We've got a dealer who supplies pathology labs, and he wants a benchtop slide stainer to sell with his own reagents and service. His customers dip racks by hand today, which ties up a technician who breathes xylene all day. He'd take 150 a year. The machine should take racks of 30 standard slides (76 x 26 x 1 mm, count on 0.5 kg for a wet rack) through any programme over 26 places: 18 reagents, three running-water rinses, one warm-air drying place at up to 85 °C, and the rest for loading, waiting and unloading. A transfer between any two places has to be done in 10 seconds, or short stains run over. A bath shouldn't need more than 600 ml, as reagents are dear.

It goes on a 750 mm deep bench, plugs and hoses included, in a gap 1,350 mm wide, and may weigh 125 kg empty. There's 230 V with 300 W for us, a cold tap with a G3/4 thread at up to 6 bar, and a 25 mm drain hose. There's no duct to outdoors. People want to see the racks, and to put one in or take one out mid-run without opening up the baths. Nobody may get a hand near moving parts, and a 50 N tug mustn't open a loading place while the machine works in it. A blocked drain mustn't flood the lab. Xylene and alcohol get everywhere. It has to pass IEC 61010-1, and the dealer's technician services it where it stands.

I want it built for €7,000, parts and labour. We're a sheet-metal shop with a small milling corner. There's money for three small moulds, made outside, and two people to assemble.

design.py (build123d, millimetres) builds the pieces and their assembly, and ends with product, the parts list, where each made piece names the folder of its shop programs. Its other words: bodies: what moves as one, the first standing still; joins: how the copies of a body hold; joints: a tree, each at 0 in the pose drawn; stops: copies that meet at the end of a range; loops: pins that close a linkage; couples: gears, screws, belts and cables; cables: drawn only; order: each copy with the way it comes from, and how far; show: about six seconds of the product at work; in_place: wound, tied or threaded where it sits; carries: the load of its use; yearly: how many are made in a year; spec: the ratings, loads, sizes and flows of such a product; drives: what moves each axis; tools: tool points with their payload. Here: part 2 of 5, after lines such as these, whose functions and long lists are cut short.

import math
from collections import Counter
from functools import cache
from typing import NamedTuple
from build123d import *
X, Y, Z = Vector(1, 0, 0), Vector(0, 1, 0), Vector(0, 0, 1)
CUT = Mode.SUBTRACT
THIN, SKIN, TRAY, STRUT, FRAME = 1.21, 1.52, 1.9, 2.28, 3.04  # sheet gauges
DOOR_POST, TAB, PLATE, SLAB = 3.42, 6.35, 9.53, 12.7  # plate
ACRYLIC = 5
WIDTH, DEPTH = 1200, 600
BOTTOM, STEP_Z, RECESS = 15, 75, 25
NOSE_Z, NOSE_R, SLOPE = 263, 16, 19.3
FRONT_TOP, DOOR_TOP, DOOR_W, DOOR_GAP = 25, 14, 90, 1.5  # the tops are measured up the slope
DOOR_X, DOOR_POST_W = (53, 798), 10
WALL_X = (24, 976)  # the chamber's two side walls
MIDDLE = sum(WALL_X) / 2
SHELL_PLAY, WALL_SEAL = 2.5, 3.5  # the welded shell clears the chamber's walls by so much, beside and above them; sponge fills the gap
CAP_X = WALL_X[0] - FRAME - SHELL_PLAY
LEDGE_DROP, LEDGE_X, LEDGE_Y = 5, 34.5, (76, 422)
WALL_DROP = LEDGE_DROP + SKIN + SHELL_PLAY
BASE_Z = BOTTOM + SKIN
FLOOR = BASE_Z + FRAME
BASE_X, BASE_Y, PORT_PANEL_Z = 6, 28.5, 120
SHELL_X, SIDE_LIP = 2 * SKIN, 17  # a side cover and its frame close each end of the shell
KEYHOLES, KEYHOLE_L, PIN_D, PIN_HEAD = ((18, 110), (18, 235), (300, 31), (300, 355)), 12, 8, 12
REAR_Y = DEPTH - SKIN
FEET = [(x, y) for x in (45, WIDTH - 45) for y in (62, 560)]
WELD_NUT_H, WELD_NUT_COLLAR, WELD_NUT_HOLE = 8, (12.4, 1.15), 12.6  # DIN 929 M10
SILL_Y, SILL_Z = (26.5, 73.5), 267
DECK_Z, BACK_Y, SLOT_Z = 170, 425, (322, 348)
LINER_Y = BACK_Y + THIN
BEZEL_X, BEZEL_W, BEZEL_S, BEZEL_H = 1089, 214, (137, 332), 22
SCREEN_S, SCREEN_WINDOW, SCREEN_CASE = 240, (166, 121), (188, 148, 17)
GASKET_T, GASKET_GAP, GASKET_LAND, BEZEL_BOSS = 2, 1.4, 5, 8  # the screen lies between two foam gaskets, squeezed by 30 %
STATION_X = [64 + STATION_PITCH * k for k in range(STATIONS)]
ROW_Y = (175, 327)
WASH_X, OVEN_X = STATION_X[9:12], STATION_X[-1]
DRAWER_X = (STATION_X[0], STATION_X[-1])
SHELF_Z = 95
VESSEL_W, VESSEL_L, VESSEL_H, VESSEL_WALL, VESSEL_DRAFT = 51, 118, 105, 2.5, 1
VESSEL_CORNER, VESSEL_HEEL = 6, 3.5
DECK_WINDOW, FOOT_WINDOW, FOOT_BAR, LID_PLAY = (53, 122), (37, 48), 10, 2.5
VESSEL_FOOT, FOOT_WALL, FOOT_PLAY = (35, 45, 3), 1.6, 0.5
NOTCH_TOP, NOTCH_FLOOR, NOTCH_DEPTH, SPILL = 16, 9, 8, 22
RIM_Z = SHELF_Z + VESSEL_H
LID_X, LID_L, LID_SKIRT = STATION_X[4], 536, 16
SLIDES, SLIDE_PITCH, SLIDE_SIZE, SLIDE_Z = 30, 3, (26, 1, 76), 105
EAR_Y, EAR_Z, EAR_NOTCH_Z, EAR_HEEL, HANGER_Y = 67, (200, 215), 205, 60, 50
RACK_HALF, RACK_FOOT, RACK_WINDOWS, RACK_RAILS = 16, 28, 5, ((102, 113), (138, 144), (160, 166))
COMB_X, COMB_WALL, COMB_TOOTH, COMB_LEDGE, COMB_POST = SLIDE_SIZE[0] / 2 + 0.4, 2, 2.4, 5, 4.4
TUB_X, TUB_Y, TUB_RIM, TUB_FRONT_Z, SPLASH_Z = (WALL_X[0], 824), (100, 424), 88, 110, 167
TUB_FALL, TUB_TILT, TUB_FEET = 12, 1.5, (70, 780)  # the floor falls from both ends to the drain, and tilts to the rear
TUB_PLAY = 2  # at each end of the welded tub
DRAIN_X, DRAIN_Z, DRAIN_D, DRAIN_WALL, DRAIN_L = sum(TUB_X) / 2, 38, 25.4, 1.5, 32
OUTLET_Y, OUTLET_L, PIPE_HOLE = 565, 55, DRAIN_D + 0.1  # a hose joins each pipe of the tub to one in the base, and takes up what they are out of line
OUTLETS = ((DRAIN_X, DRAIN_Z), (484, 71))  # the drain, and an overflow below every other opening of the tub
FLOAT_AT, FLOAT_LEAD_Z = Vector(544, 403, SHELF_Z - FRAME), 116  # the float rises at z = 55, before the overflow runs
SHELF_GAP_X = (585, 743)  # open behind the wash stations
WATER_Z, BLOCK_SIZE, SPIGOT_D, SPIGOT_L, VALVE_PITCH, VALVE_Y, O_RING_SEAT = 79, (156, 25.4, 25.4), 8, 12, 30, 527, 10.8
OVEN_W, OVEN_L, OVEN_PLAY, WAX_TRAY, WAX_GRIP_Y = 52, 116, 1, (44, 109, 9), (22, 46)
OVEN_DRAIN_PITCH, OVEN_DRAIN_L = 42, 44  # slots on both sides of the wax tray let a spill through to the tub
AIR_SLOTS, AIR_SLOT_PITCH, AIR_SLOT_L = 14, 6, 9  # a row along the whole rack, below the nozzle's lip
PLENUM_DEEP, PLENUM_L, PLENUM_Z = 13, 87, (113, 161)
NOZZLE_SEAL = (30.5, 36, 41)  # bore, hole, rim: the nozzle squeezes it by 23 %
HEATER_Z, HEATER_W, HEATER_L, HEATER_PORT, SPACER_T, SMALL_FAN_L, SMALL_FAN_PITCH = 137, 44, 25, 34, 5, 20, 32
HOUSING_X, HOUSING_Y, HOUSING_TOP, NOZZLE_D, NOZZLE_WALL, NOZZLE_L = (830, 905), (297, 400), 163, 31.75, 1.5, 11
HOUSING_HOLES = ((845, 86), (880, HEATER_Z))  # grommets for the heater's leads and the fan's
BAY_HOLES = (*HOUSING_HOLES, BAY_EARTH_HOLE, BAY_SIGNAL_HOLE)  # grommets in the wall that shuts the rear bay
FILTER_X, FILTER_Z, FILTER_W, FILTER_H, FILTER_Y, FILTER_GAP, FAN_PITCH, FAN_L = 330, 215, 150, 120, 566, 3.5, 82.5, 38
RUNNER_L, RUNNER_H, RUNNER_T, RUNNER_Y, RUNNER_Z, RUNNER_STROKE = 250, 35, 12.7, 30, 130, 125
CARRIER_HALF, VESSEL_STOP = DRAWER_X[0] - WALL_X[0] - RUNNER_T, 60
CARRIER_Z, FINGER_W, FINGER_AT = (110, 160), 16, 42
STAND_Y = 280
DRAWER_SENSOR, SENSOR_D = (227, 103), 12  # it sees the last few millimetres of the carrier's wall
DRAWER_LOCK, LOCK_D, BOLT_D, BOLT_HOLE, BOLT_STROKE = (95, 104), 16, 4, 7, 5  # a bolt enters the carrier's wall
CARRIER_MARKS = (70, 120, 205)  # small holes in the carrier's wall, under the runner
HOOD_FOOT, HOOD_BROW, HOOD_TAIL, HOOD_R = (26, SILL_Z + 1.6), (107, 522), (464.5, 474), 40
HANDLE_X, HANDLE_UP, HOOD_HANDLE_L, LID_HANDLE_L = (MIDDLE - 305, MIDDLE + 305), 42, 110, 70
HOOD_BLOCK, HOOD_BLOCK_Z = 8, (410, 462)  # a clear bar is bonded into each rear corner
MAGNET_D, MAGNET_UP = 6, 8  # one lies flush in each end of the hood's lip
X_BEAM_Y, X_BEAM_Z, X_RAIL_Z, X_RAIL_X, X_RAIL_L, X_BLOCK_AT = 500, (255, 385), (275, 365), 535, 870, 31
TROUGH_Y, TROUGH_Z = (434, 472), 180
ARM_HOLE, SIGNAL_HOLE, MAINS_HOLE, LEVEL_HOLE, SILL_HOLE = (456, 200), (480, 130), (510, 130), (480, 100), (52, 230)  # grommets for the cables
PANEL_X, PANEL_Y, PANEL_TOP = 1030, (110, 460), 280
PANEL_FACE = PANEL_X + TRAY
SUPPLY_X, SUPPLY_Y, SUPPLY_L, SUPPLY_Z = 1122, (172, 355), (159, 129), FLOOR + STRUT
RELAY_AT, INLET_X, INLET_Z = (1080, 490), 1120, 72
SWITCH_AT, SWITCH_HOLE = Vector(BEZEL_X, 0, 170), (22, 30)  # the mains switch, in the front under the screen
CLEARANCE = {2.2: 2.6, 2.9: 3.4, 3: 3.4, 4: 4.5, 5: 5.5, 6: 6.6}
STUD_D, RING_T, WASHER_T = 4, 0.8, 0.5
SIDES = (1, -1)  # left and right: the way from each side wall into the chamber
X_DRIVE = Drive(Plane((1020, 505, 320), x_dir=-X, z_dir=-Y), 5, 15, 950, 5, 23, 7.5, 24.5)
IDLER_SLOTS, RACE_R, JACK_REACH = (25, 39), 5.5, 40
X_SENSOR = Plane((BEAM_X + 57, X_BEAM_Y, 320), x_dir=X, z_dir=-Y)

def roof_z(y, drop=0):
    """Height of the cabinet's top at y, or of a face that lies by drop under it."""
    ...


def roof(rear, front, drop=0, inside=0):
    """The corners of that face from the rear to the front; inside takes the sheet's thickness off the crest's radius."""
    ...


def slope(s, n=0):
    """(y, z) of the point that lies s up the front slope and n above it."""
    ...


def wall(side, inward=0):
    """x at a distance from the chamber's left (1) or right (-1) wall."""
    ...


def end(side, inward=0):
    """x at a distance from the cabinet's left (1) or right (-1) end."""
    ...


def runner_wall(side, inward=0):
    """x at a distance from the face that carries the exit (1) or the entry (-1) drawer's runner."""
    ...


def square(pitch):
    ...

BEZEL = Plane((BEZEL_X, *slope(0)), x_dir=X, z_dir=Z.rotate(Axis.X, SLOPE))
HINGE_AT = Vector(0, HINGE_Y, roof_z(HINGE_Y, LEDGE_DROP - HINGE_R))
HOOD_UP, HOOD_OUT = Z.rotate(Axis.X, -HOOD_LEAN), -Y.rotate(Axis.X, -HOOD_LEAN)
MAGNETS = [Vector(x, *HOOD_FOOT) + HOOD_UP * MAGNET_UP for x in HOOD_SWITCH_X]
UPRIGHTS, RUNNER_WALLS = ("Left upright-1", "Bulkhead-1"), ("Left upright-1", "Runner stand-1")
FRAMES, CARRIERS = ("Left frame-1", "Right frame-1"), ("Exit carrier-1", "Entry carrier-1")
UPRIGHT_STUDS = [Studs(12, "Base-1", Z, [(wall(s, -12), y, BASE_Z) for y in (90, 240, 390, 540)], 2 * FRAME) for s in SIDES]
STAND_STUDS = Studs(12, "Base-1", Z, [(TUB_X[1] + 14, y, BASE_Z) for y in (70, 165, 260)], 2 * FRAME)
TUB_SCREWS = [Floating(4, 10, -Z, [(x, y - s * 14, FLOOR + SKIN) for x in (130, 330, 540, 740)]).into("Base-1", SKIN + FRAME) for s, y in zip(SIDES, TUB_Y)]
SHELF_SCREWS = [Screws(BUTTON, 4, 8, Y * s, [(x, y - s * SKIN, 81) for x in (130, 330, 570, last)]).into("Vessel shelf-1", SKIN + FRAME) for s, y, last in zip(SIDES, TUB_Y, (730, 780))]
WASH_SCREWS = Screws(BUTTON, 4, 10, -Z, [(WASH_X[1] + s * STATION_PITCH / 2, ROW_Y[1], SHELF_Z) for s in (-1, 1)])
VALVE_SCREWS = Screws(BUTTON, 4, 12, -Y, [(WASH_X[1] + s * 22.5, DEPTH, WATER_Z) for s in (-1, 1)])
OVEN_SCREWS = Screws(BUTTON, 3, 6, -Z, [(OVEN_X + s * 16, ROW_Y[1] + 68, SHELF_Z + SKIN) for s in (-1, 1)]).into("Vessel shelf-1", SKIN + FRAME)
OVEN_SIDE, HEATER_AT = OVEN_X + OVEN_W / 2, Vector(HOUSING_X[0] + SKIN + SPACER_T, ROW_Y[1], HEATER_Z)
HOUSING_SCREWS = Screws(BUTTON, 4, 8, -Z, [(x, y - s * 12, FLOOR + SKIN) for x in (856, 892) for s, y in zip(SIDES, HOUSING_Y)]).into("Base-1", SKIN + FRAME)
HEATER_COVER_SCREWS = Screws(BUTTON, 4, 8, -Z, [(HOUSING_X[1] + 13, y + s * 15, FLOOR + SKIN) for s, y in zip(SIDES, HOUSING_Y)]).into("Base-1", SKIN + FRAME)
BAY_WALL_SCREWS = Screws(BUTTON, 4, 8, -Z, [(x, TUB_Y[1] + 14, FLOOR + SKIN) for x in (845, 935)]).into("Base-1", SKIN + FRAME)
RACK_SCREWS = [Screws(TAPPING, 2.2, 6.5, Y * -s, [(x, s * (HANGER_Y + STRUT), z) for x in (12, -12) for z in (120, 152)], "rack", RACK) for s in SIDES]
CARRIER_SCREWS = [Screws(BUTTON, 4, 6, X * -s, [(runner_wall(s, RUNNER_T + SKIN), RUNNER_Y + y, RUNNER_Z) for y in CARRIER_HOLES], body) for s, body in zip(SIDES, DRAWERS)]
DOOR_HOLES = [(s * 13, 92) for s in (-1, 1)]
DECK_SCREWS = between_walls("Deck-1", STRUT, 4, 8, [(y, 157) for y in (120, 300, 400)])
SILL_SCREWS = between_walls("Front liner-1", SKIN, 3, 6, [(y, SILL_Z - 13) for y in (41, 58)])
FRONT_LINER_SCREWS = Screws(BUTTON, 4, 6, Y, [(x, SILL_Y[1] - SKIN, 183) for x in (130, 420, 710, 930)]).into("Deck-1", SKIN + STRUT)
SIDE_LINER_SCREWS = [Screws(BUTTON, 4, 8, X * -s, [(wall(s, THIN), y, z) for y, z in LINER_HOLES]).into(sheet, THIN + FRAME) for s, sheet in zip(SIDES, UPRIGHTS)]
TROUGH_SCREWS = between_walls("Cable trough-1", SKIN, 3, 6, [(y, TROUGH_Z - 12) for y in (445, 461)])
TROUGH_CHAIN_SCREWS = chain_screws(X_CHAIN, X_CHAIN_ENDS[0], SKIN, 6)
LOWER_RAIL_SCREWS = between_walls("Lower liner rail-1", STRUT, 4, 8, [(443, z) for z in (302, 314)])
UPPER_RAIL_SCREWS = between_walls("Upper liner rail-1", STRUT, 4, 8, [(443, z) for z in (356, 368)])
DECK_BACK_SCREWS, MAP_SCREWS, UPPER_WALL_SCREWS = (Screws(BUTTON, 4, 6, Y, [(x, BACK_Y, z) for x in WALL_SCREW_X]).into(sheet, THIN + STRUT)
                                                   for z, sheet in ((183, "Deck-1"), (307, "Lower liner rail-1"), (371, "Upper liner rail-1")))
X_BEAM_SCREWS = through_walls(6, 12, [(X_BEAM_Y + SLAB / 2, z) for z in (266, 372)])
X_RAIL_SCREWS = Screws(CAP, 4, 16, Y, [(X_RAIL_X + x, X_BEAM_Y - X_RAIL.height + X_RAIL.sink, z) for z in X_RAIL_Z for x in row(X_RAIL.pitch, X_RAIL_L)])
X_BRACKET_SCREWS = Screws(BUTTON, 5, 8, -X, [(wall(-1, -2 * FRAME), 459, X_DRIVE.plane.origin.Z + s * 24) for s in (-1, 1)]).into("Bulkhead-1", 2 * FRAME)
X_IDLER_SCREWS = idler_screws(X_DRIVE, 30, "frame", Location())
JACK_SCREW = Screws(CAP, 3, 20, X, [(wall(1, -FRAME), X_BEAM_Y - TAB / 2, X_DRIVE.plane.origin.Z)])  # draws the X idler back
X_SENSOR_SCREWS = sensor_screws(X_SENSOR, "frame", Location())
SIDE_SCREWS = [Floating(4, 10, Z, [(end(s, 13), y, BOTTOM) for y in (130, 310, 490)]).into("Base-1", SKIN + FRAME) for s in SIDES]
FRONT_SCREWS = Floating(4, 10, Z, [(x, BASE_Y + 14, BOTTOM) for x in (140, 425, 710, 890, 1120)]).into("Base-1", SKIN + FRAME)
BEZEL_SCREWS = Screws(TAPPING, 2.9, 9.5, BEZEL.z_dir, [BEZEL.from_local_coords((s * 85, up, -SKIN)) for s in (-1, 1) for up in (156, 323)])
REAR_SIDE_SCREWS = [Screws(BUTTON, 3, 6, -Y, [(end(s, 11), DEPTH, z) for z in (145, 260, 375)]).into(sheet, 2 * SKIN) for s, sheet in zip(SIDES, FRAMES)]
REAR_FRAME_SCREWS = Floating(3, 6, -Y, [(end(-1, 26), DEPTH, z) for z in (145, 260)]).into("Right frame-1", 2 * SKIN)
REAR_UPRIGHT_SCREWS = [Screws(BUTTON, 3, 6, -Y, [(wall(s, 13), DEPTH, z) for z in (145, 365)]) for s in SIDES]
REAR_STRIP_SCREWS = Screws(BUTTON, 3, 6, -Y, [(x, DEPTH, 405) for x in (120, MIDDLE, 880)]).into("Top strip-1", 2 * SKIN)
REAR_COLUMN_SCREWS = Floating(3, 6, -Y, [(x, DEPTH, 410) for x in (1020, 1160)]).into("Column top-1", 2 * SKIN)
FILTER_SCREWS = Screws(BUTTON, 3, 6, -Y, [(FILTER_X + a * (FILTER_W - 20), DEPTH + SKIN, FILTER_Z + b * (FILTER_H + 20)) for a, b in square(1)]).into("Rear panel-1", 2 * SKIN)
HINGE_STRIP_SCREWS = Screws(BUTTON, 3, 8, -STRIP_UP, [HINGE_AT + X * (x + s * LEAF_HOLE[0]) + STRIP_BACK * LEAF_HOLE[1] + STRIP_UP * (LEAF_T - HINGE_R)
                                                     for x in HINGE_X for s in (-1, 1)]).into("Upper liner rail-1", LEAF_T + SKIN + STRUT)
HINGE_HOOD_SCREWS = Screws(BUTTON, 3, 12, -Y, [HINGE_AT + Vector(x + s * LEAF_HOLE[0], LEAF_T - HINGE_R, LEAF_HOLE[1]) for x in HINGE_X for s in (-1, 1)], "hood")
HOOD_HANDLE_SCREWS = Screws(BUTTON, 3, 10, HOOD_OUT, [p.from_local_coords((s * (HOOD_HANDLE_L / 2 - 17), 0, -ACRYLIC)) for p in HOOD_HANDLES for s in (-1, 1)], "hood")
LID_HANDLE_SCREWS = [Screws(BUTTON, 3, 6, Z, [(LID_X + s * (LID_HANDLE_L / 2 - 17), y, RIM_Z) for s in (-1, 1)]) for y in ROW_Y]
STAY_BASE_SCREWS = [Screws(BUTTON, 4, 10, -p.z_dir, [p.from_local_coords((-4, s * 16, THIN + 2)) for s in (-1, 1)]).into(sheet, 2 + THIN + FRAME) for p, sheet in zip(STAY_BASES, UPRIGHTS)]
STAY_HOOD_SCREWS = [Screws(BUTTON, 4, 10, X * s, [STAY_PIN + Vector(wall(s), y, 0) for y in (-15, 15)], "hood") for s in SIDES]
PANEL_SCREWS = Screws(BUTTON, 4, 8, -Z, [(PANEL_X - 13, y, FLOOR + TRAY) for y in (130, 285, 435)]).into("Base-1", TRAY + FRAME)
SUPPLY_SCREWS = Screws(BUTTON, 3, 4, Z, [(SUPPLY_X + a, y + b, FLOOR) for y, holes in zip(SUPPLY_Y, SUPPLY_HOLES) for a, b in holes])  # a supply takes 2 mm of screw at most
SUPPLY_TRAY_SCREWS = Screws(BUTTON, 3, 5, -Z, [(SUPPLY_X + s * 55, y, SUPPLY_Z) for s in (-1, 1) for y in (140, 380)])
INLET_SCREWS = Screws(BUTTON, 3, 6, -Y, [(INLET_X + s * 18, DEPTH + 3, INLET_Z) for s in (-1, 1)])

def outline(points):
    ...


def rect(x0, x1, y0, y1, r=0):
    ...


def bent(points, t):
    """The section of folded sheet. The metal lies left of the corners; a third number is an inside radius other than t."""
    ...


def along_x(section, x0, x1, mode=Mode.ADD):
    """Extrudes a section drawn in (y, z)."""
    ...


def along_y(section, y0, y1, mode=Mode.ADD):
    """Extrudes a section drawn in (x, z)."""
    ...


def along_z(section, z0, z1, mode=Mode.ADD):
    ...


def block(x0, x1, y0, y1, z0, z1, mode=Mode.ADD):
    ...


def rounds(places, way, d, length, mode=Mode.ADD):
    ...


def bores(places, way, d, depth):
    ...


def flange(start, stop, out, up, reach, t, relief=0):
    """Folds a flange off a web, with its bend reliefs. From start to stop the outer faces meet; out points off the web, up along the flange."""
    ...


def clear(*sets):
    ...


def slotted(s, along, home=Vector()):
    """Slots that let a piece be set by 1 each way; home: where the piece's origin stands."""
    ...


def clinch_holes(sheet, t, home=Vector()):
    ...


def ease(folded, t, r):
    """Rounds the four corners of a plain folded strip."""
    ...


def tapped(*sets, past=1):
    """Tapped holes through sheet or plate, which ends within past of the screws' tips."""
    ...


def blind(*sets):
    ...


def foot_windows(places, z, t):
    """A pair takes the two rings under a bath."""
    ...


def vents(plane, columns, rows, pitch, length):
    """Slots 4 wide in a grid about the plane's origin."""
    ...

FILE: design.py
# ---- Chassis

def make_base():
    with BuildPart() as base:
        along_x(bent([(BASE_Y, 40), (BASE_Y, BASE_Z), (DEPTH, BASE_Z), (DEPTH, PORT_PANEL_Z)], FRAME), BASE_X, WIDTH - BASE_X)
        block(0, SHELL_X + DOOR_POST + SHELL_PLAY, 0, RECESS + DOOR_POST_W + SHELL_PLAY, BASE_Z, 40, CUT)  # room for the door post
        bores([(x, y, BASE_Z) for x, y in FEET], Z, WELD_NUT_HOLE, FRAME)
        bores([(x, DEPTH, z) for x, z in OUTLETS], -Y, PIPE_HOLE, FRAME)
        bores([(WASH_X[1], DEPTH, WATER_Z)], -Y, 27, FRAME)
        along_y(rect(INLET_X - 14, INLET_X + 14, INLET_Z - 24, INLET_Z + 24, 1), DEPTH - FRAME, DEPTH, CUT)
        vents(Plane((1070, 72, FLOOR)), 9, 1, 10, 36)  # cooling air for the electrics
        vents(Plane((sum(HOUSING_X) / 2, sum(HOUSING_Y) / 2, FLOOR)), 6, 1, 10, 70)  # and for the oven, straight into the heater's housing
        bores(SUPPLY_SCREWS.at, -Z, 8, FRAME)  # room for the heads under the supply tray
        clear(VALVE_SCREWS)
        tapped(SUPPLY_TRAY_SCREWS, INLET_SCREWS)
        clinch_holes("Base-1", FRAME)
    return base.part


def drawer_threads(side):
    """M12 x 1 for a drawer's sensor, and M16 x 1 for its lock."""
    for place, d in ((DRAWER_SENSOR, SENSOR_D), (DRAWER_LOCK, LOCK_D)):
        bores([(runner_wall(side), *place)], X * -side, d, FRAME)


def upright(side):
    """A side wall of the chamber, which also carries the X beam."""
    k, front, rear = side < 0, RUNNER_Y, REAR_Y
    with BuildPart() as plate:
        along_x(outline([(front + 5, FLOOR), (rear - 6, FLOOR), (rear - 6, PORT_PANEL_Z + 2), (rear, PORT_PANEL_Z + 2), *roof(rear, front, WALL_DROP), (front, 44), (front + 5, 44)]), wall(side), wall(side, -FRAME))
        flange((wall(side), 55, FLOOR), (wall(side), 575, FLOOR), -Z, X * -side, WALL_X[0] - BASE_X, FRAME)
        flange((wall(side, -FRAME), rear, 132), (wall(side, -FRAME), rear, 385), Y, X * side, 24, FRAME)
        bores(UPRIGHT_STUDS[k].at, Z, CLEARANCE[STUD_D], 2 * FRAME)
        clear(X_BEAM_SCREWS[k], DECK_SCREWS[k], SILL_SCREWS[k], TROUGH_SCREWS[k], LOWER_RAIL_SCREWS[k], UPPER_RAIL_SCREWS[k])
        tapped(REAR_UPRIGHT_SCREWS[k])
        clinch_holes(UPRIGHTS[k], FRAME)
        bores([(wall(side), y, z) for s, (y, z) in GROMMETS if s == side], X * -side, 19, FRAME)
        if side > 0:
            bores(SIDE_SCREWS[0].at, Z, 9, 10)  # room for the base's nuts
            drawer_threads(side)
            clear(JACK_SCREW)
        else:
            along_x(BELT_WINDOW, wall(side), wall(side, -FRAME), CUT)
    return plate.part


GROMMETS = ((1, SIGNAL_HOLE), (-1, SIGNAL_HOLE), (-1, MAINS_HOLE), (-1, ARM_HOLE), (-1, LEVEL_HOLE), (1, SILL_HOLE), (-1, SILL_HOLE))
BELT_WINDOW = rect(472, 492, X_DRIVE.plane.origin.Z - 21, X_DRIVE.plane.origin.Z + 21, 3)


def make_left_upright():
    return upright(1)


def make_bulkhead():
    return upright(-1)


def make_runner_stand():
    x = TUB_X[1]
    with BuildPart() as stand:
        along_x(outline([(RUNNER_Y + 5, FLOOR), (STAND_Y, FLOOR), (STAND_Y, 150, 4), (RUNNER_Y, 150, 4), (RUNNER_Y, 44), (RUNNER_Y + 5, 44)]), x, x + FRAME)
        flange((x, 55, FLOOR), (x, STAND_Y - 10, FLOOR), -Z, X, 22, FRAME)
        bores(STAND_STUDS.at, Z, CLEARANCE[STUD_D], 2 * FRAME)
        clinch_holes("Runner stand-1", FRAME)
        drawer_threads(-1)
    return stand.part


def make_bay_wall():
    """It carries the splash wall on to the bulkhead, so that the fan behind them draws from the chamber, through the arm's slot."""
    left, right, y = TUB_X[1], wall(-1, 0.5), TUB_Y[1]
    with BuildPart() as plate:
        along_y(rect(left, right, FLOOR, SPLASH_Z), y, y + SKIN)
        flange((left, y, FLOOR), (right, y, FLOOR), -Z, Y, 22, SKIN)
        bores([(x, y, z) for x, z in BAY_HOLES], Y, 12, SKIN)
        clear(BAY_WALL_SCREWS)
    return plate.part


def make_lower_liner_rail():
    with BuildPart() as rail:
        along_x(bent([(LINER_Y, SLOT_Z[0] - 1), (LINER_Y, 288), (440, 288)], STRUT), wall(1, 6), wall(-1, 6))
        for side in SIDES:
            along_z(bent([(wall(side), 451), (wall(side), LINER_Y), (wall(side, 6), LINER_Y)][::side], STRUT), 295, SLOT_Z[0] - 1)
        clinch_holes("Lower liner rail-1", STRUT)
    return rail.part


def make_upper_liner_rail():
    drop = LEDGE_DROP + SKIN
    with BuildPart() as rail:
        along_x(bent([(495, roof_z(495, drop)), (LINER_Y, roof_z(LINER_Y, drop)), (LINER_Y, SLOT_Z[1] + 1)], STRUT), wall(1, 6), wall(-1, 6))
        for side in SIDES:
            along_z(bent([(wall(side), 451), (wall(side), LINER_Y), (wall(side, 6), LINER_Y)][::side], STRUT), SLOT_Z[1] + 1, 377)
        clinch_holes("Upper liner rail-1", STRUT)
    return rail.part


def make_cable_trough():
    front, rear = TROUGH_Y
    with BuildPart() as trough:
        along_x(bent([(front, TROUGH_Z + 14), (front, TROUGH_Z - SKIN), (rear, TROUGH_Z - SKIN), (rear, TROUGH_Z + 14)], SKIN), wall(1, 12), wall(-1, 12))
        for side in SIDES:
            along_y(bent([(wall(side, 12), TROUGH_Z), (wall(side), TROUGH_Z), (wall(side), TROUGH_Z - 19)][::side], SKIN), front + 5, rear - 5)
        clear(TROUGH_CHAIN_SCREWS)
        clinch_holes("Cable trough-1", SKIN)
    return trough.part


def make_electrics_panel():
    front, rear = PANEL_Y
    with BuildPart() as panel:
        along_x(rect(front, rear, FLOOR, PANEL_TOP), PANEL_X, PANEL_FACE)
        flange((PANEL_FACE, front, FLOOR), (PANEL_FACE, rear - 5, FLOOR), -Z, -X, 24, TRAY, 5)
        flange((PANEL_FACE, rear, FLOOR + 5), (PANEL_FACE, rear, PANEL_TOP), Y, -X, 16, TRAY, 5)
        clear(PANEL_SCREWS)
        clinch_holes("Electrics panel-1", TRAY)
    return panel.part


def make_supply_tray():
    """The supplies are screwed to it from below, and come out on it through the right frame."""
    with BuildPart() as tray:
        along_z(rect(SUPPLY_X - 61, SUPPLY_X + 61, SUPPLY_Y[0] - SUPPLY_L[0] / 2 - 2, SUPPLY_Y[1] + SUPPLY_L[1] / 2 + 2, 3), FLOOR, SUPPLY_Z)
        clear(SUPPLY_SCREWS, SUPPLY_TRAY_SCREWS)
    return tray.part


# ---- Outer shell: welded, ground flush and powder coated as one. The sides, the top strip and the rear panel come off it.
# Every powder coated blank is deburred first: tumbled, or brushed to R0.3. Its cut edges are drawn square

def side_outline(rear):
    return outline([(RECESS, BOTTOM), (rear, BOTTOM), *roof(rear, 0)[:2], (0, NOSE_Z, NOSE_R), (0, STEP_Z, 2 * SKIN), (RECESS, STEP_Z, SKIN)])


def side_frame(side):
    k, x, slot, (rear, crest, front) = side < 0, end(side, SKIN), PIN_D / 2 + 0.3, roof(570, 50, 28)
    with BuildPart() as frame:
        along_x(side_outline(REAR_Y - 2), x, end(side, SHELL_X))
        flange((x, 52, BOTTOM), (x, 585, BOTTOM), -Z, X * side, 21, SKIN)
        flange((x, REAR_Y, 130), (x, REAR_Y, 395), Y, X * side, (SIDE_LIP - SKIN, 33)[k], SKIN)
        along_x(outline([(front[0], 45, 10), (rear[0], 45, 10), (*rear, 10), crest, (*front, 10)]), x, end(side, SHELL_X), CUT)
        for y, z in KEYHOLES:
            along_x(rect(y - slot - 1, y + KEYHOLE_L, z - slot, z + slot, slot), x, end(side, SHELL_X), CUT)
        bores([(x, y + KEYHOLE_L, z) for y, z in KEYHOLES], X * side, PIN_HEAD + 1, SKIN)
        clear(SIDE_SCREWS[k])
        clinch_holes(FRAMES[k], SKIN)
    return frame.part


def make_left_frame():
    return side_frame(1)


def make_right_frame():
    return side_frame(-1)


def side_cover(side, name):
    """Its pins slide forward in the frame's keyholes, and screws through its rear lip keep it there."""
    x = end(side)
    with BuildPart() as cover:
        along_x(side_outline(DEPTH), x, end(side, SKIN))
        flange((x, DEPTH, PORT_PANEL_Z + 3), (x, DEPTH, 421), Y, X * side, SIDE_LIP, SKIN)
        clear(REAR_SIDE_SCREWS[side < 0])
        clinch_holes(name, SKIN)
    return cover.part


def make_left_side():
    return side_cover(1, "Left side-1")


def make_right_side():
    return side_cover(-1, "Right side-1")


def front_section(top):
    return [slope(top), (0, NOSE_Z, NOSE_R - SKIN), (0, STEP_Z), (RECESS, STEP_Z), (RECESS, BOTTOM)]


def make_front_panel():
    half = DOOR_W / 2 + DOOR_GAP
    opening = outline([slope(DOOR_TOP + DOOR_GAP, 3), (-5, NOSE_Z + 8), (-5, 0), (60, 0), (60, 200), slope(DOOR_TOP + DOOR_GAP, -5)])
    with BuildPart() as panel:
        along_x(bent([*front_section(FRONT_TOP), (BASE_Y + 21, BOTTOM)], SKIN), SHELL_X, WIDTH - SHELL_X)
        for x0, x1 in ((0, DOOR_X[0] + half), (DOOR_X[1] - half, DOOR_X[1] + half)):  # the exit opening runs out at the panel's end
            along_x(opening, x0, x1, CUT)
        flange((SHELL_X, *slope(FRONT_TOP)), (2 * MIDDLE - CAP_X - 3, *slope(FRONT_TOP)), BEZEL.y_dir, -BEZEL.z_dir, 14, SKIN)  # stiffens the edge
        clear(FRONT_SCREWS)
        w, h = (size / 2 for size in SWITCH_HOLE)
        along_y(rect(SWITCH_AT.X - w, SWITCH_AT.X + w, SWITCH_AT.Z - h, SWITCH_AT.Z + h), 0, SKIN, CUT)
    return panel.part


def make_door_post():
    """Cut flat and welded to the inside of the left frame; its edge is the front's margin beside the exit door."""
    top, w = DOOR_TOP + DOOR_GAP, DOOR_POST_W
    with BuildPart() as post:
        along_x(outline([slope(top), (0, NOSE_Z, NOSE_R), (0, STEP_Z, 2 * SKIN), (RECESS, STEP_Z, SKIN), (RECESS, BOTTOM), (RECESS + w, BOTTOM),
                         (RECESS + w, STEP_Z + w, 3), (w, STEP_Z + w, 3), (w, NOSE_Z - 14, 3), slope(top, -w)]), SHELL_X, SHELL_X + DOOR_POST)
    return post.part


def make_left_cap():
    with BuildPart() as cap:
        along_x(bent(roof(REAR_Y - 0.3, slope(FRONT_TOP)[0], inside=SKIN), SKIN), SHELL_X, CAP_X)
    return cap.part


def make_column_top():
    with BuildPart() as top:
        along_x(bent([(REAR_Y, 403), *roof(REAR_Y, slope(FRONT_TOP)[0], inside=SKIN)], SKIN), 2 * MIDDLE - CAP_X, WIDTH - SHELL_X)
        bores([BEZEL.from_local_coords((0, SCREEN_S, 0))], -BEZEL.z_dir, 40, SKIN)  # the screen's plugs
        clear(BEZEL_SCREWS)
        clinch_holes("Column top-1", SKIN)
    return top.part


def make_inner_cheek():
    with BuildPart() as cheek:
        along_x(outline([*roof(592, 30, SKIN), *roof(592, 30, 13)[::-1]]), 0, SKIN)
    return cheek.part


def make_hood_ledge():
    with BuildPart() as ledge:
        along_x(bent(roof(*LEDGE_Y[::-1], LEDGE_DROP, SKIN), SKIN), 0, LEDGE_X - CAP_X)
    return ledge.part


def make_top_strip():
    front = BACK_Y - SKIN
    with BuildPart() as strip:
        along_x(bent([(REAR_Y, 398), (REAR_Y, roof_z(REAR_Y, LEDGE_DROP)), (front, roof_z(front, LEDGE_DROP)), (front, 379)], SKIN), wall(1, 0.3), wall(-1, 0.3))
        along_x(bent([(y, roof_z(y, LEDGE_DROP)) for y in (REAR_Y - 5, front + 4)], SKIN), wall(1, -FRAME), wall(-1, -FRAME))  # its ends lie on the wall seals
        clear(HINGE_STRIP_SCREWS)
        clinch_holes("Top strip-1", SKIN)
    return strip.part


def make_rear_panel():
    foot, low, high = PORT_PANEL_Z + 0.5, roof_z(REAR_Y, LEDGE_DROP + 1), roof_z(REAR_Y, 1)
    left, step, right = end(1, SIDE_LIP + 1), 2 * MIDDLE - CAP_X, end(-1, SIDE_LIP + 1)
    with BuildPart() as panel:
        along_y(outline([(left, foot), (right, foot), (right, high), (step, high), (step, low), (left, low)]), REAR_Y, DEPTH)
        along_y(rect(FILTER_X - FILTER_W / 2 + 2, FILTER_X + FILTER_W / 2 - 2, FILTER_Z - FILTER_H / 2 + 2, FILTER_Z + FILTER_H / 2 - 2, 1), REAR_Y, DEPTH, CUT)
        vents(Plane((BEZEL_X, DEPTH, 320), x_dir=X, z_dir=-Y), 14, 2, 10, 45)
        clear(REAR_FRAME_SCREWS, *REAR_UPRIGHT_SCREWS, REAR_STRIP_SCREWS, REAR_COLUMN_SCREWS)
        clinch_holes("Rear panel-1", SKIN)
    return panel.part


def screen_outline(size, more=0):
    w, h = size[0] / 2 + more, size[1] / 2 + more
    return rect(-w, w, SCREEN_S - h, SCREEN_S + h)


BEZEL_BOSSES = [BEZEL.to_local_coords(p) + Z * SKIN for p in BEZEL_SCREWS.at]


def make_screen_bezel():
    """Its bosses bear on the column's top, and set the squeeze of both gaskets."""
    (low, high), half, foot, lip = BEZEL_S, BEZEL_W / 2, GASKET_GAP, SCREEN_CASE[2] + 2 * GASKET_GAP
    with BuildPart() as bezel:
        along_x(outline([(low, foot), (high, foot), (high, BEZEL_H, 7), (low + 14, BEZEL_H, 12), (low, 9, 5)]), -half, half)
        along_y(outline([(-half, foot), (half, foot), (half - 2, BEZEL_H, 6), (2 - half, BEZEL_H, 6)]), low, high, Mode.INTERSECT)
        along_x(outline([(low + 2.5, 0), (high - 2.5, 0), (high - 2.5, lip, 4.5), (low + 15.5, lip, 9.5), (low + 2.5, 8, 2.5)]), 5 - half, half - 5, CUT)
        for room, mode in ((1.9, Mode.ADD), (0.3, CUT)):  # a rib locates the screen
            along_z(screen_outline(SCREEN_CASE, room), 10, lip, mode)
        rounds(BEZEL_BOSSES, Z, BEZEL_BOSS, lip)
        loft([Pos(0, 0, z) * screen_outline(SCREEN_WINDOW, flare) for z, flare in ((lip - 1, 0), (lip + 1, 0), (BEZEL_H + 1, 5))], ruled=True, mode=CUT)
        bores(BEZEL_BOSSES, Z, 2.3, 10.5)
    return bezel.part


def make_bezel_gasket():
    """It seals the bezel's foot, and the rim of the screen's back round the hole for the plugs."""
    with BuildPart() as gasket:
        along_z(rect(-BEZEL_W / 2, BEZEL_W / 2, *BEZEL_S, 1), 0, GASKET_T)
        along_z(screen_outline(SCREEN_CASE, -GASKET_LAND), 0, GASKET_T, CUT)
        bores(BEZEL_BOSSES, Z, BEZEL_BOSS + 0.5, GASKET_T)
    return gasket.part


def make_screen_gasket():  # between the glass and the bezel's lip
    with BuildPart() as gasket:
        along_z(screen_outline(SCREEN_WINDOW, 0.5 + GASKET_LAND), 0, GASKET_T)
        along_z(screen_outline(SCREEN_WINDOW, 0.5), 0, GASKET_T, CUT)
    return gasket.part

# ---- Chamber

def make_front_liner():
    front, rear = SILL_Y
    with BuildPart() as liner:
        along_x(bent([(rear, DECK_Z - 4), (rear, SILL_Z), (front, SILL_Z)], SKIN), *WALL_X)
        for side in SIDES:
            flange((wall(side), front + 7, SILL_Z), (wall(side), rear - 7, SILL_Z), X * -side, -Z, 20, SKIN)
        for x in DRAWER_X:
            along_y(rect(x - 28, x + 28, DECK_Z - 10, 232, 3), rear - SKIN, rear, CUT)
        clear(FRONT_LINER_SCREWS)
        clinch_holes("Front liner-1", SKIN)
    return liner.part


def make_deck():
    front, rear, under = SILL_Y[1], LINER_Y + STRUT, DECK_Z - STRUT
    half_w, half_l = (size / 2 for size in DECK_WINDOW)
    with BuildPart() as deck:
        block(*WALL_X, front, rear, under, DECK_Z)
        for x0, x1 in ((DRAWER_X[0] + 40, DRAWER_X[1] - 40), (DRAWER_X[1] + 40, wall(-1, 20))):
            flange((x0, front, under), (x1, front, under), -Y, Z, 23, STRUT)
        block(DRAWER_X[1] - 40, DRAWER_X[1] + 40, front, front + 2.5 * STRUT, under, DECK_Z, CUT)
        flange((wall(1, 5), rear, under), (wall(-1, 5), rear, under), Y, Z, 23, STRUT, 5)
        for side in SIDES:
            flange((wall(side), 100, DECK_Z), (wall(side), 415, DECK_Z), X * -side, -Z, 20, STRUT)
        with BuildSketch(Plane.XY.offset(under)):  # a window locates each vessel
            with Locations(*[(x, ROW_Y[0]) for x in STATION_X[1:-1]], *[(x, ROW_Y[1]) for x in STATION_X[:9]]):
                RectangleRounded(*DECK_WINDOW, 3)
            with Locations((OVEN_X, ROW_Y[1])):
                Rectangle(OVEN_W + 2 * OVEN_PLAY, OVEN_L + 2 * OVEN_PLAY)
            with Locations(*[(x, ROW_Y[1]) for x in WASH_X]):
                RectangleRounded(VESSEL_W + 0.5, VESSEL_L + 1, 3)
                RectangleRounded(NOTCH_TOP + 8, VESSEL_L + 2 * SPILL, 4)  # rinse water falls through from the notches
        extrude(amount=STRUT, mode=CUT)
        for x in DRAWER_X:
            along_z(rect(x - half_w - 1, x + half_w + 1, front - 10, ROW_Y[0] + half_l + 1, 3), under, DECK_Z, CUT)
        clinch_holes("Deck-1", STRUT)
    return deck.part


def make_lower_back_wall():
    with BuildPart() as liner:
        block(wall(1, 0.3), wall(-1, 0.3), BACK_Y, LINER_Y, DECK_Z + 1, SLOT_Z[0])
        clear(DECK_BACK_SCREWS, MAP_SCREWS)
    return liner.part


def make_upper_back_wall():
    with BuildPart() as liner:
        block(wall(1, 0.3), wall(-1, 0.3), BACK_Y, LINER_Y, SLOT_Z[1], 386)
        clear(UPPER_WALL_SCREWS)
    return liner.part


def side_liner(side):
    front, rear = SILL_Y[1] + 0.5, BACK_Y - 2
    with BuildPart() as liner:
        along_x(outline([(front, DECK_Z + 1), (rear, DECK_Z + 1), *roof(rear, front, WALL_DROP)]), wall(side), wall(side, THIN))
        clear(SIDE_LINER_SCREWS[side < 0], STAY_BASE_SCREWS[side < 0])
    return liner.part


def make_left_liner():
    return side_liner(1)


def make_right_liner():
    return side_liner(-1)


def make_tub():
    """The floor and the two short sides. Its lowest point is the lip of the drain."""
    left, right, (front, rear) = runner_wall(1, TUB_PLAY), runner_wall(-1, TUB_PLAY), TUB_Y
    plane = Plane((0, rear, DRAIN_Z - DRAIN_D / 2), x_dir=X, z_dir=-Y.rotate(Axis.X, -TUB_TILT))
    with BuildPart() as tub:
        extrude(plane.offset(-5) * bent([(left, TUB_RIM), (left, TUB_FALL), (DRAIN_X, 0, 8 * SKIN), (right, TUB_FALL), (right, TUB_RIM)], SKIN), amount=rear - front + 10, dir=plane.z_dir)
        block(*TUB_X, front, rear, FLOOR, TUB_RIM, Mode.INTERSECT)
    return tub.part


def tub_wall(side, *top):
    """A long wall of the tub, in front (1) or behind (-1), which stands on its own foot."""
    k, left, right = side < 0, runner_wall(1, TUB_PLAY), runner_wall(-1, TUB_PLAY)
    along_y(outline([(left, FLOOR), (right, FLOOR), *top]), TUB_Y[k], TUB_Y[k] - side * SKIN)
    flange((TUB_FEET[0], TUB_Y[k], FLOOR), (TUB_FEET[1], TUB_Y[k], FLOOR), -Z, Y * -side, 22, SKIN)
    clear(TUB_SCREWS[k], SHELF_SCREWS[k])


def make_tub_end():
    first, last = DRAWER_X[0] + 33, DRAWER_X[1] - 33  # the drawers pass over its ends
    with BuildPart() as plate:
        tub_wall(1, (runner_wall(-1, TUB_PLAY), TUB_RIM), (last, TUB_RIM, 3), (last, TUB_FRONT_Z, 3), (first, TUB_FRONT_Z, 3), (first, TUB_RIM, 3), (runner_wall(1, TUB_PLAY), TUB_RIM))
    return plate.part


SPLASH_HOLES = [*[(x, WATER_Z) for x in WASH_X], (FLOAT_AT.X, FLOAT_LEAD_Z)]


def make_splash_wall():
    """The tub's rear wall reaches up to the deck, and catches the rinse water from the rear notches."""
    with BuildPart() as plate:
        tub_wall(-1, (runner_wall(-1, TUB_PLAY), SPLASH_Z, 3), (runner_wall(1, TUB_PLAY), SPLASH_Z, 3))
        bores([(x, TUB_Y[1], z) for x, z in OUTLETS], Y, PIPE_HOLE, SKIN)
        bores([(x, TUB_Y[1], z) for x, z in SPLASH_HOLES], Y, 12, SKIN)
    return plate.part


def hose_pipe(length):
    """It stands in a hole, is welded all round, and takes a 25 mm hose."""
    with BuildPart() as pipe:
        rounds([(0, 0, 0)], Z, DRAIN_D, length)
        bores([(0, 0, 0)], Z, DRAIN_D - 2 * DRAIN_WALL, length)
    return pipe.part


def make_drain_pipe():
    return hose_pipe(DRAIN_L)


def make_outlet_pipe():
    return hose_pipe(OUTLET_L)


def make_vessel_shelf():
    """With the baths lifted out, the tub is rinsed and brushed through their windows."""
    (front, rear), low, overflow = TUB_Y, 70, OUTLETS[1][0]
    with BuildPart() as shelf:
        along_x(bent([(rear, low), (rear, SHELF_Z), (front, SHELF_Z), (front, low)], FRAME), runner_wall(1, 8), runner_wall(-1, 8))
        for x0, x1 in ((0, DRAWER_X[0] + 33), (DRAWER_X[1] - 33, WIDTH)):
            along_z(rect(x0, x1, 0, 256, 3), low, SHELF_Z, CUT)
        along_z(rect(overflow - 20, overflow + 20, rear - 12, DEPTH, 3), low, SHELF_Z, CUT)
        along_z(rect(*SHELF_GAP_X, ROW_Y[1] + VESSEL_L / 2 - 1, DEPTH, 3), low, SHELF_Z, CUT)
        foot_windows([place for place in VESSELS if place not in [(x, ROW_Y[0]) for x in DRAWER_X]], SHELF_Z, FRAME)
        with BuildSketch(Plane.XY.offset(SHELF_Z)):  # spills and rinse water run into the tub
            with Locations(*[(x, sum(ROW_Y) / 2) for x in STATION_X[1:-1]]):
                RectangleRounded(NOTCH_TOP + 8, 36, 4)
            with Locations((OVEN_X, ROW_Y[1])), GridLocations(OVEN_DRAIN_PITCH, 1, 2, 1):
                RectangleRounded(8, 2 * OVEN_DRAIN_L + 12, 3)
        extrude(amount=-FRAME, mode=CUT)
        bores([(x, ROW_Y[1], SHELF_Z) for x in WASH_X], -Z, SPIGOT_D + 1.8, FRAME)
        bores([FLOAT_AT], Z, 10, FRAME)  # M10 x 1
        clear(WASH_SCREWS)
        clinch_holes("Vessel shelf-1", FRAME)
    return shelf.part


def make_wash_block():
    length, width, height = BLOCK_SIZE
    port = WATER_Z - (SHELF_Z - FRAME)
    sockets = [(x - WASH_X[1], 0, 0) for x in WASH_X]
    with BuildPart() as manifold:
        block(-length / 2, length / 2, -width / 2, width / 2, -height, 0)
        bores(sockets, -Z, SPIGOT_D + 0.2, 20)
        bores(sockets, -Z, O_RING_SEAT, 2.4)  # seat of an O-ring 7.65 x 1.78
        bores([(x, width / 2, port) for x, _, _ in sockets], -Y, 10, width / 2 + 2)  # M10 x 1
        bores([(p.X - WASH_X[1], 0, 0) for p in WASH_SCREWS.at], -Z, 4, 9.5)
    return manifold.part


def vessel_body(inset):
    """The vessel's drafted outside, or what lies by inset within it."""
    with BuildPart(mode=Mode.PRIVATE) as body:
        with BuildSketch(Plane.XY.offset(VESSEL_H)):
            RectangleRounded(VESSEL_W - 2 * inset, VESSEL_L - 2 * inset, VESSEL_CORNER - inset)
        extrude(amount=inset - VESSEL_H, taper=VESSEL_DRAFT)
        fillet(body.faces().sort_by(Axis.Z)[0].edges(), VESSEL_HEEL - inset)
    return body.part


def notch(top):
    return outline([(-NOTCH_TOP / 2, top), (-NOTCH_FLOOR / 2, top - NOTCH_DEPTH, 2), (NOTCH_FLOOR / 2, top - NOTCH_DEPTH, 2), (NOTCH_TOP / 2, top)])


@cache
def bath():  # holds 460 ml up to the notches
    with BuildPart(mode=Mode.PRIVATE) as vessel:
        add(vessel_body(0))
        add(vessel_body(VESSEL_WALL), mode=CUT)
        along_y(notch(VESSEL_H), -VESSEL_L, VESSEL_L, CUT)
    return vessel.part


def make_vessel():
    w, l, deep = VESSEL_FOOT
    with BuildPart() as vessel:
        add(bath())
        with BuildSketch(), GridLocations(1, l + FOOT_BAR + 2 * FOOT_PLAY, 1, 2):
            RectangleRounded(w, l, 4)
            RectangleRounded(w - 2 * FOOT_WALL, l - 2 * FOOT_WALL, 4 - FOOT_WALL, mode=CUT)
        extrude(amount=-deep)
        chamfer([edge for sole in vessel.faces().group_by(Axis.Z)[0] for edge in sole.outer_wire().edges()], 0.8)  # leads it into its windows
    return vessel.part


def spigot_bore():
    return Solid.make_cone(2, 2.3, SPIGOT_L + VESSEL_WALL, Plane.XY.offset(-SPIGOT_L))


def spigot():
    return Solid.make_cone(SPIGOT_D / 2 - 0.12, SPIGOT_D / 2, SPIGOT_L, Plane.XY.offset(-SPIGOT_L))


def make_wash_vessel():
    with BuildPart() as vessel:
        add(bath())
        add(spigot())  # water rises through the floor and leaves over the notches
        fillet(vessel.edges().filter_by(GeomType.CIRCLE).filter_by(lambda e: abs(e.radius - SPIGOT_D / 2) < 0.01), 0.8)
        chamfer(vessel.faces().sort_by(Axis.Z)[0].edges(), 0.8)  # leads it into the O-ring
        add(spigot_bore(), mode=CUT)
    return vessel.part


def oven_wall(heated):
    w, l = OVEN_W / 2, OVEN_L / 2
    with BuildPart() as half:
        along_z(bent([(w, -l), (w, l), (SKIN - w, l)], SKIN), SKIN, VESSEL_H)
        along_y(notch(VESSEL_H), l - SKIN, l, CUT)
        if heated:  # the air enters at the foot of every slide and rises between them; no finger passes
            vents(Plane((w, 0, PLENUM_Z[0] + AIR_SLOT_L / 2 - SHELF_Z), x_dir=Y, z_dir=X), AIR_SLOTS, 1, AIR_SLOT_PITCH, AIR_SLOT_L)
    return half.part


def make_oven_heater_wall():
    return oven_wall(True)


def make_oven_wall():
    return oven_wall(False)


def make_air_plenum():
    """The nozzle's jet breaks on the blind part of the oven's wall, and spreads down to the slots."""
    back, (low, high) = OVEN_SIDE + PLENUM_DEEP, PLENUM_Z
    with BuildPart() as plenum:
        along_y(bent([(OVEN_SIDE, low - SKIN), (back, low - SKIN), (back, high + SKIN), (OVEN_SIDE, high + SKIN)], SKIN), ROW_Y[1] - PLENUM_L / 2, ROW_Y[1] + PLENUM_L / 2)
        bores([(back, ROW_Y[1], HEATER_Z)], -X, NOZZLE_SEAL[1], SKIN)
    return plenum.part


def plenum_end(side):
    back, low, high, y = OVEN_SIDE + PLENUM_DEEP, PLENUM_Z[0] - SKIN, PLENUM_Z[1] + SKIN, ROW_Y[1] + side * PLENUM_L / 2
    along_y(outline([(OVEN_SIDE, low), (back, low, 2 * SKIN), (back, high, 2 * SKIN), (OVEN_SIDE, high)]), y, y + side * SKIN)


def make_plenum_end():
    with BuildPart() as plate:
        plenum_end(-1)
    return plate.part


def make_plenum_probe_end():
    with BuildPart() as plate:
        plenum_end(1)
        clinch_holes("Plenum probe end-1", SKIN)
    return plate.part


def make_heater_housing():
    """It keeps the mains parts from drips and vapour: its air comes through the base and leaves by the nozzle."""
    (left, right), (front, rear) = HOUSING_X, HOUSING_Y
    with BuildPart() as housing:
        along_z(bent([(right - 0.2, rear), (left, rear), (left, front), (right - 0.2, front)], SKIN), FLOOR, HOUSING_TOP)
        along_y(outline([(right - 2.5, HOUSING_TOP), (right, HOUSING_TOP - 2.5), (right, HOUSING_TOP)]), front, rear, CUT)
        for side, y in zip(SIDES, HOUSING_Y):
            flange((left + 18, y + side * SKIN, FLOOR), (right - 5, y + side * SKIN, FLOOR), -Z, Y * -side, 20, SKIN)
        bores([(left, ROW_Y[1], HEATER_Z)], X, NOZZLE_D - 2 * NOZZLE_WALL, SKIN)
        bores([(x, rear, z) for x, z in HOUSING_HOLES], -Y, 12, SKIN)
        clear(HOUSING_SCREWS)
        clinch_holes("Heater housing-1", SKIN)
    return housing.part


def make_air_nozzle():
    with BuildPart() as pipe:
        rounds([(0, 0, 0)], Z, NOZZLE_D, NOZZLE_L)
        bores([(0, 0, 0)], Z, NOZZLE_D - 2 * NOZZLE_WALL, NOZZLE_L)
    return pipe.part


def make_heater_cover():
    """A roof with drip edges, and the housing's fourth wall."""
    left, right, top, eaves = HOUSING_X[0] - 4, HOUSING_X[1], HOUSING_TOP + SKIN, 2 * SKIN + 0.2
    with BuildPart() as cover:
        along_y(bent([(left, HOUSING_TOP), (right, HOUSING_TOP), (right, FLOOR), (right + 21, FLOOR)], SKIN), HOUSING_Y[0] - eaves, HOUSING_Y[1] + eaves)
        for side, y in zip(SIDES, HOUSING_Y):
            flange((left, y - side * eaves, top), (right - 8, y - side * eaves, top), Y * -side, -Z, 12, SKIN)
        clear(HEATER_COVER_SCREWS)
    return cover.part


def make_heater_spacer():  # one keeps the heater's own heat off the housing, one off the fan
    with BuildPart() as spacer:
        with BuildSketch():
            RectangleRounded(HEATER_W, HEATER_W, 3)
        extrude(amount=SPACER_T)
        Hole(HEATER_PORT / 2)
        with Locations(*square(SMALL_FAN_PITCH)):
            Hole(CLEARANCE[3] / 2)
    return spacer.part


def make_oven_floor():
    with BuildPart() as plate:
        along_z(rect(-OVEN_W / 2, OVEN_W / 2, -OVEN_L / 2, 76), 0, SKIN)
        vents(Plane.XY, 2, 2, OVEN_DRAIN_PITCH, OVEN_DRAIN_L)  # they pass 0.2 l/s before a spill stands as high as the nozzle
        bores([(p.X - OVEN_X, p.Y - ROW_Y[1], 0) for p in OVEN_SCREWS.at], Z, CLEARANCE[3], SKIN)
    return plate.part


def make_wax_tray():
    """A pan with welded ends. Its grip rises beside the rack and lies over the oven's rim."""
    (w, l, high), rim = WAX_TRAY, VESSEL_H - SKIN + 1
    with BuildPart() as tray:
        along_y(bent([(-w / 2, high), (-w / 2, 0), (w / 2, 0), (w / 2, high)], THIN), -l / 2, l / 2)
        along_y(bent([(w / 2, high), (w / 2, rim), (w / 2 + 14, rim)], THIN), *WAX_GRIP_Y)
        along_x(rect(WAX_GRIP_Y[0] + 4, WAX_GRIP_Y[1] - 4, high + 5, high + 20, 2), w / 2 - THIN, w / 2, CUT)  # lets the hot air through
    return tray.part


def make_wax_tray_end():
    w, _, high = WAX_TRAY
    with BuildPart() as plate:
        along_y(outline([(-w / 2, 0, 2 * THIN), (w / 2, 0, 2 * THIN), (w / 2, high), (-w / 2, high)]), 0, THIN)
    return plate.part


def make_bath_lid():
    half = VESSEL_L / 2 + LID_PLAY + THIN
    with BuildPart() as cover:
        along_x(bent([(half, THIN - LID_SKIRT), (half, THIN), (-half, THIN), (-half, THIN - LID_SKIRT)], THIN), -LID_L / 2, LID_L / 2)
        ease(cover, THIN, 3)
        for s in (-1, 1):  # the exit drawer's vessel passes under either lid, either way round
            block(s * LID_L / 2, s * (LID_X - DRAWER_X[0] - 30), s * half, s * (half - 3 * THIN), -LID_SKIRT, THIN, CUT)
        bores([(p.X - LID_X, 0, 0) for p in LID_HANDLE_SCREWS[0].at], Z, CLEARANCE[3], THIN)
    return cover.part


HANDLE_SECTION = [(5.5, 0), (5.5, 1.5), (3.5, 3.5), (3.5, 8), (7, 10.5), (7, 12.5), (5, 14), (2, 14), (1, 13)]
HANDLE_SECTION = HANDLE_SECTION + [(-y, z) for y, z in HANDLE_SECTION[::-1]]


def handle(length):
    with BuildPart() as pull:
        along_x(outline(HANDLE_SECTION), -length / 2, length / 2)
        bores([(s * (length / 2 - 17), 0, 0) for s in (-1, 1)], Z, 3, 7)
    return pull.part


def make_hood_handle():
    return handle(HOOD_HANDLE_L)


def make_lid_handle():
    return handle(LID_HANDLE_L)


def rack_comb():
    """One side of the rack as it leaves the mould. Heights are those at which it hangs in a vessel."""
    (low, first), (second, sill), (head, high) = RACK_RAILS
    inner, slot = HANGER_Y - COMB_POST, SLIDE_SIZE[1] + 0.6  # slides of ISO 8037-1
    inside, half, bay = Plane((COMB_X, 0, 0), x_dir=-Y, z_dir=-X), (SLIDE_PITCH - slot) / 2, 2 * inner / RACK_WINDOWS
    with BuildPart(mode=Mode.PRIVATE) as comb:
        with BuildSketch(inside):
            add(rect(-HANGER_Y, HANGER_Y, low, high))
            add(rect(1.5 - inner, inner - 1.5, first, second, 2), mode=CUT)
            with Locations((0, (sill + head) / 2)), GridLocations(bay, 1, RACK_WINDOWS, 1):
                RectangleRounded(bay - 3, head - sill, 2, mode=CUT)
            with Locations((0, SLIDE_Z + 2)), GridLocations(SLIDE_PITCH, 1, SLIDES, 1):  # each slot drains
                Rectangle(slot, 3, mode=CUT)
        extrude(amount=-COMB_WALL)
        extrude(inside * outline([(-HANGER_Y, high), (-HANGER_Y, low), (HANGER_Y, low), (HANGER_Y, high), (inner, high), (inner, SLIDE_Z), (-inner, SLIDE_Z), (-inner, high)]), amount=COMB_LEDGE, taper=0.5)
        with BuildSketch(inside):
            for z0, z1 in ((low + 1, first), (head, high)):
                with GridLocations(SLIDE_PITCH, 1, SLIDES + 1, 1):
                    Polygon((-half, z0), (half, z0), (half, z1 - 1), (0.4, z1), (-0.4, z1), (-half, z1 - 1), align=None)
        extrude(amount=COMB_TOOTH)
    return comb.part


def make_slide_rack():
    """Two of these combs face each other between the hangers."""
    with BuildPart() as side:
        add(rack_comb())
        for screws in RACK_SCREWS:
            bores(screws.at[:2], screws.way, 1.7, STRUT + COMB_POST + 0.1)
    return side.part


def make_rack_hanger():
    """Out of a vessel, the rack stands on its foot. Its ear hangs in a vessel's notch and reaches past it; the hook lifts it in the recess there."""
    seat, (under, top), tip = RIM_Z - NOTCH_DEPTH, EAR_Z, EAR_Y + 6.5
    foot, shoulder = RACK_RAILS[0][0] - 1, RACK_RAILS[-1][1] + 2
    recess = [(EAR_HEEL, seat), (EAR_HEEL, under), (EAR_Y - 2, EAR_NOTCH_Z), (EAR_Y + 2, EAR_NOTCH_Z), (EAR_Y + 4.5, under), (tip, under), (tip, seat)]
    with BuildPart() as hanger:
        along_y(outline([(-RACK_HALF, foot + 8), (-RACK_FOOT / 2, foot), (RACK_FOOT / 2, foot), (RACK_HALF, foot + 8), (RACK_HALF, shoulder, 5), (0, seat - 4), (0, top),
                         (-12, top, 2), (-12, seat - 4), (-RACK_HALF, shoulder, 5)]), HANGER_Y, HANGER_Y + STRUT)
        flange((STRUT / 2, HANGER_Y, seat), (STRUT / 2, HANGER_Y, top), X, Y, tip - HANGER_Y, STRUT)
        along_x(outline(recess), -STRUT, STRUT, CUT)
        clear(RACK_SCREWS[0])
    return hanger.part


def make_filter_housing():
    w, h, deep = FILTER_W / 2, FILTER_H / 2, REAR_Y - FILTER_Y
    with BuildPart() as housing:
        along_z(bent([(-w - 16, deep - SKIN), (-w - SKIN, deep - SKIN), (-w - SKIN, 0), (w + SKIN, 0), (w + SKIN, deep - SKIN), (w + 16, deep - SKIN)], SKIN), 2.5 * SKIN - h - SKIN, h + SKIN - 2.5 * SKIN)
        for s in (-1, 1):
            flange((4 - w, 0, s * (h + SKIN)), (w - 4, 0, s * (h + SKIN)), Z * s, Y, deep, SKIN)
        bores([(0, 0, 0)], Y, 88, SKIN)
        clinch_holes("Filter housing-1", SKIN, Vector(FILTER_X, FILTER_Y, FILTER_Z))
    return housing.part


def make_filter_cover():
    with BuildPart() as cover:
        along_y(rect(-FILTER_W / 2 - 8, FILTER_W / 2 + 8, -FILTER_H / 2 - 18, FILTER_H / 2 + 18, 5), 0, SKIN)
        vents(Plane.XZ, 16, 2, 8, 48)
        bores([(p.X - FILTER_X, 0, p.Z - FILTER_Z) for p in FILTER_SCREWS.at], Y, CLEARANCE[3], SKIN)
    return cover.part


# ---- Drawers

def carrier(side):
    """Its tall wall lies on the runner, left (1) or right (-1) of the vessel."""
    k, under, rear, (low, high) = side < 0, SHELF_Z - SKIN, ROW_Y[0] + VESSEL_STOP + SKIN, CARRIER_Z
    with BuildPart() as tray:
        along_y(bent([(-side * CARRIER_HALF, high), (-side * CARRIER_HALF, under), (side * CARRIER_HALF, under), (side * CARRIER_HALF, low)][::side], SKIN), RUNNER_Y, rear - 2.5 * SKIN)
        for y in (ROW_Y[0] - FINGER_AT, ROW_Y[0] + FINGER_AT):  # two fingers keep the vessel from tipping to the open side
            along_x(outline([(y - FINGER_W / 2, low), (y + FINGER_W / 2, low), (y + FINGER_W / 2, high, 4), (y - FINGER_W / 2, high, 4)]), side * CARRIER_HALF, side * (CARRIER_HALF - SKIN))
        flange((6 - CARRIER_HALF, rear, under), (CARRIER_HALF - 6, rear, under), Y, Z, 15, SKIN)
        foot_windows([(0, ROW_Y[0])], SHELF_Z, SKIN)
        bores([(-side * CARRIER_HALF, *DRAWER_LOCK)], X * side, BOLT_HOLE, SKIN)
        bores([(-side * CARRIER_HALF, y, DRAWER_LOCK[1]) for y in CARRIER_MARKS], X * side, CLEARANCE[3], SKIN)
        slotted(CARRIER_SCREWS[k], Z, X * DRAWER_X[k])  # the drawer's height is set here
        clinch_holes(CARRIERS[k], SKIN, X * DRAWER_X[k])
    return tray.part


def make_exit_carrier():
    return carrier(1)


def make_entry_carrier():
    return carrier(-1)


def make_drawer_front():
    with BuildPart() as door:
        along_x(bent(front_section(DOOR_TOP), SKIN), -DOOR_W / 2, DOOR_W / 2)
        ease(door, SKIN, 2)
        along_z(rect(-30, 30, 5, 2 * RECESS, 5), STEP_Z - 3, STEP_Z + SKIN, CUT)  # gloved fingers pull it from under the step
        for s in (-1, 1):
            flange((s * DOOR_W / 2, 0, STEP_Z + 14), (s * DOOR_W / 2, 0, NOSE_Z - 22), X * s, Y, 10, SKIN, 0.8)
    return door.part


def make_door_bracket():
    with BuildPart() as bracket:  # its rear lip is the vessel's front stop
        along_x(bent([(SKIN, 165), (SKIN, SHELF_Z), (ROW_Y[0] - VESSEL_STOP, SHELF_Z), (ROW_Y[0] - VESSEL_STOP, SHELF_Z + 17)], FRAME), -21, 21)
        bores([(x, y, SHELF_Z) for x, y in DOOR_HOLES], Z, 5.2, FRAME)  # wide, so that the gaps round the front can be set
    return bracket.part


# ---- Hood

@cache
def hood_section():
    return bent([(HOOD_TAIL[0], HINGE_AT.Z + 1), HOOD_TAIL, (*HOOD_BROW, HOOD_R), HOOD_FOOT], ACRYLIC)


def make_hood():
    with BuildPart() as hood:
        along_x(hood_section(), *WALL_X)
        bores(HINGE_HOOD_SCREWS.at, -Y, 4.5, HINGE_HOOD_SCREWS.length)  # wide, as acrylic grows more than steel
        clear(HOOD_HANDLE_SCREWS)
        bores(MAGNETS, -HOOD_OUT, MAGNET_D + 0.2, ACRYLIC)
    return hood.part


def make_hood_block():
    with BuildPart() as bar:
        block(-HOOD_BLOCK / 2, HOOD_BLOCK / 2, -HOOD_BLOCK / 2, HOOD_BLOCK / 2, *HOOD_BLOCK_Z)
    return bar.part


def make_hood_cheek():
    drop, tail = LEDGE_DROP - 1, HOOD_TAIL[0] - 2
    with BuildPart() as cheek:
        along_x(outline([*roof(tail, HOOD_FOOT[0] + 4, drop)[::-1], (tail, HOOD_TAIL[1] - 2, ACRYLIC + 3), (HOOD_BROW[0] + 2, HOOD_BROW[1] - 2, HOOD_R + 3)]), 0, ACRYLIC)
        along_x(hood_section(), 0, ACRYLIC, CUT)
        block(0, ACRYLIC, HOOD_TAIL[0] - ACRYLIC, HOOD_TAIL[0], 0, HINGE_AT.Z + 2, CUT)
        bores([(0, p.Y, p.Z) for p in STAY_HOOD_SCREWS[0].at], X, CLEARANCE[4], ACRYLIC)
    return cheek.part


# ---- X axis

def make_x_beam():
    with BuildPart() as beam:
        block(*WALL_X, X_BEAM_Y, X_BEAM_Y + SLAB, *X_BEAM_Z)
        tapped(X_RAIL_SCREWS, X_IDLER_SCREWS[0], X_SENSOR_SCREWS, past=9)
        blind(*X_BEAM_SCREWS)
        bores([X_SENSOR.origin], Y, 6.5, SLAB)  # the home sensor's cable
    return beam.part


def make_x_motor_bracket():
    x, (motor_x, y, z) = wall(-1, -FRAME), X_DRIVE.plane.origin
    with BuildPart() as bracket:
        along_z(bent([(motor_x + 32, y), (x, y), (x, 449)], FRAME), z - 35, z + 35)
        along_x(BELT_WINDOW, x, x + FRAME, CUT)
        bores([(motor_x, y, z)], -Y, 38.3, FRAME)  # NEMA 23 pilot of the gearbox
        clear(X_BRACKET_SCREWS)
        clinch_holes("X motor bracket-1", FRAME)
    return bracket.part


def idler_plate(nose):
    along_z(rect(-IDLER_SLOTS[1] - 9, nose, -8.5, 8.5, 3), 0, TAB)
    bores([(0, 0, 0)], Z, 5, TAB)
    for s in IDLER_SLOTS:  # the belt is tensioned along these slots
        along_z(rect(-s - 4.25, -s + 4.25, -2.4, 2.4, 2.4), 0, TAB, CUT)


def make_idler_bracket():
    with BuildPart() as bracket:
        idler_plate(8)
    return bracket.part


def make_x_idler_bracket():
    with BuildPart() as bracket:
        idler_plate(JACK_REACH)
        bores([(JACK_REACH, 0, TAB / 2)], -X, JACK_SCREW.d, 15)
    return bracket.part
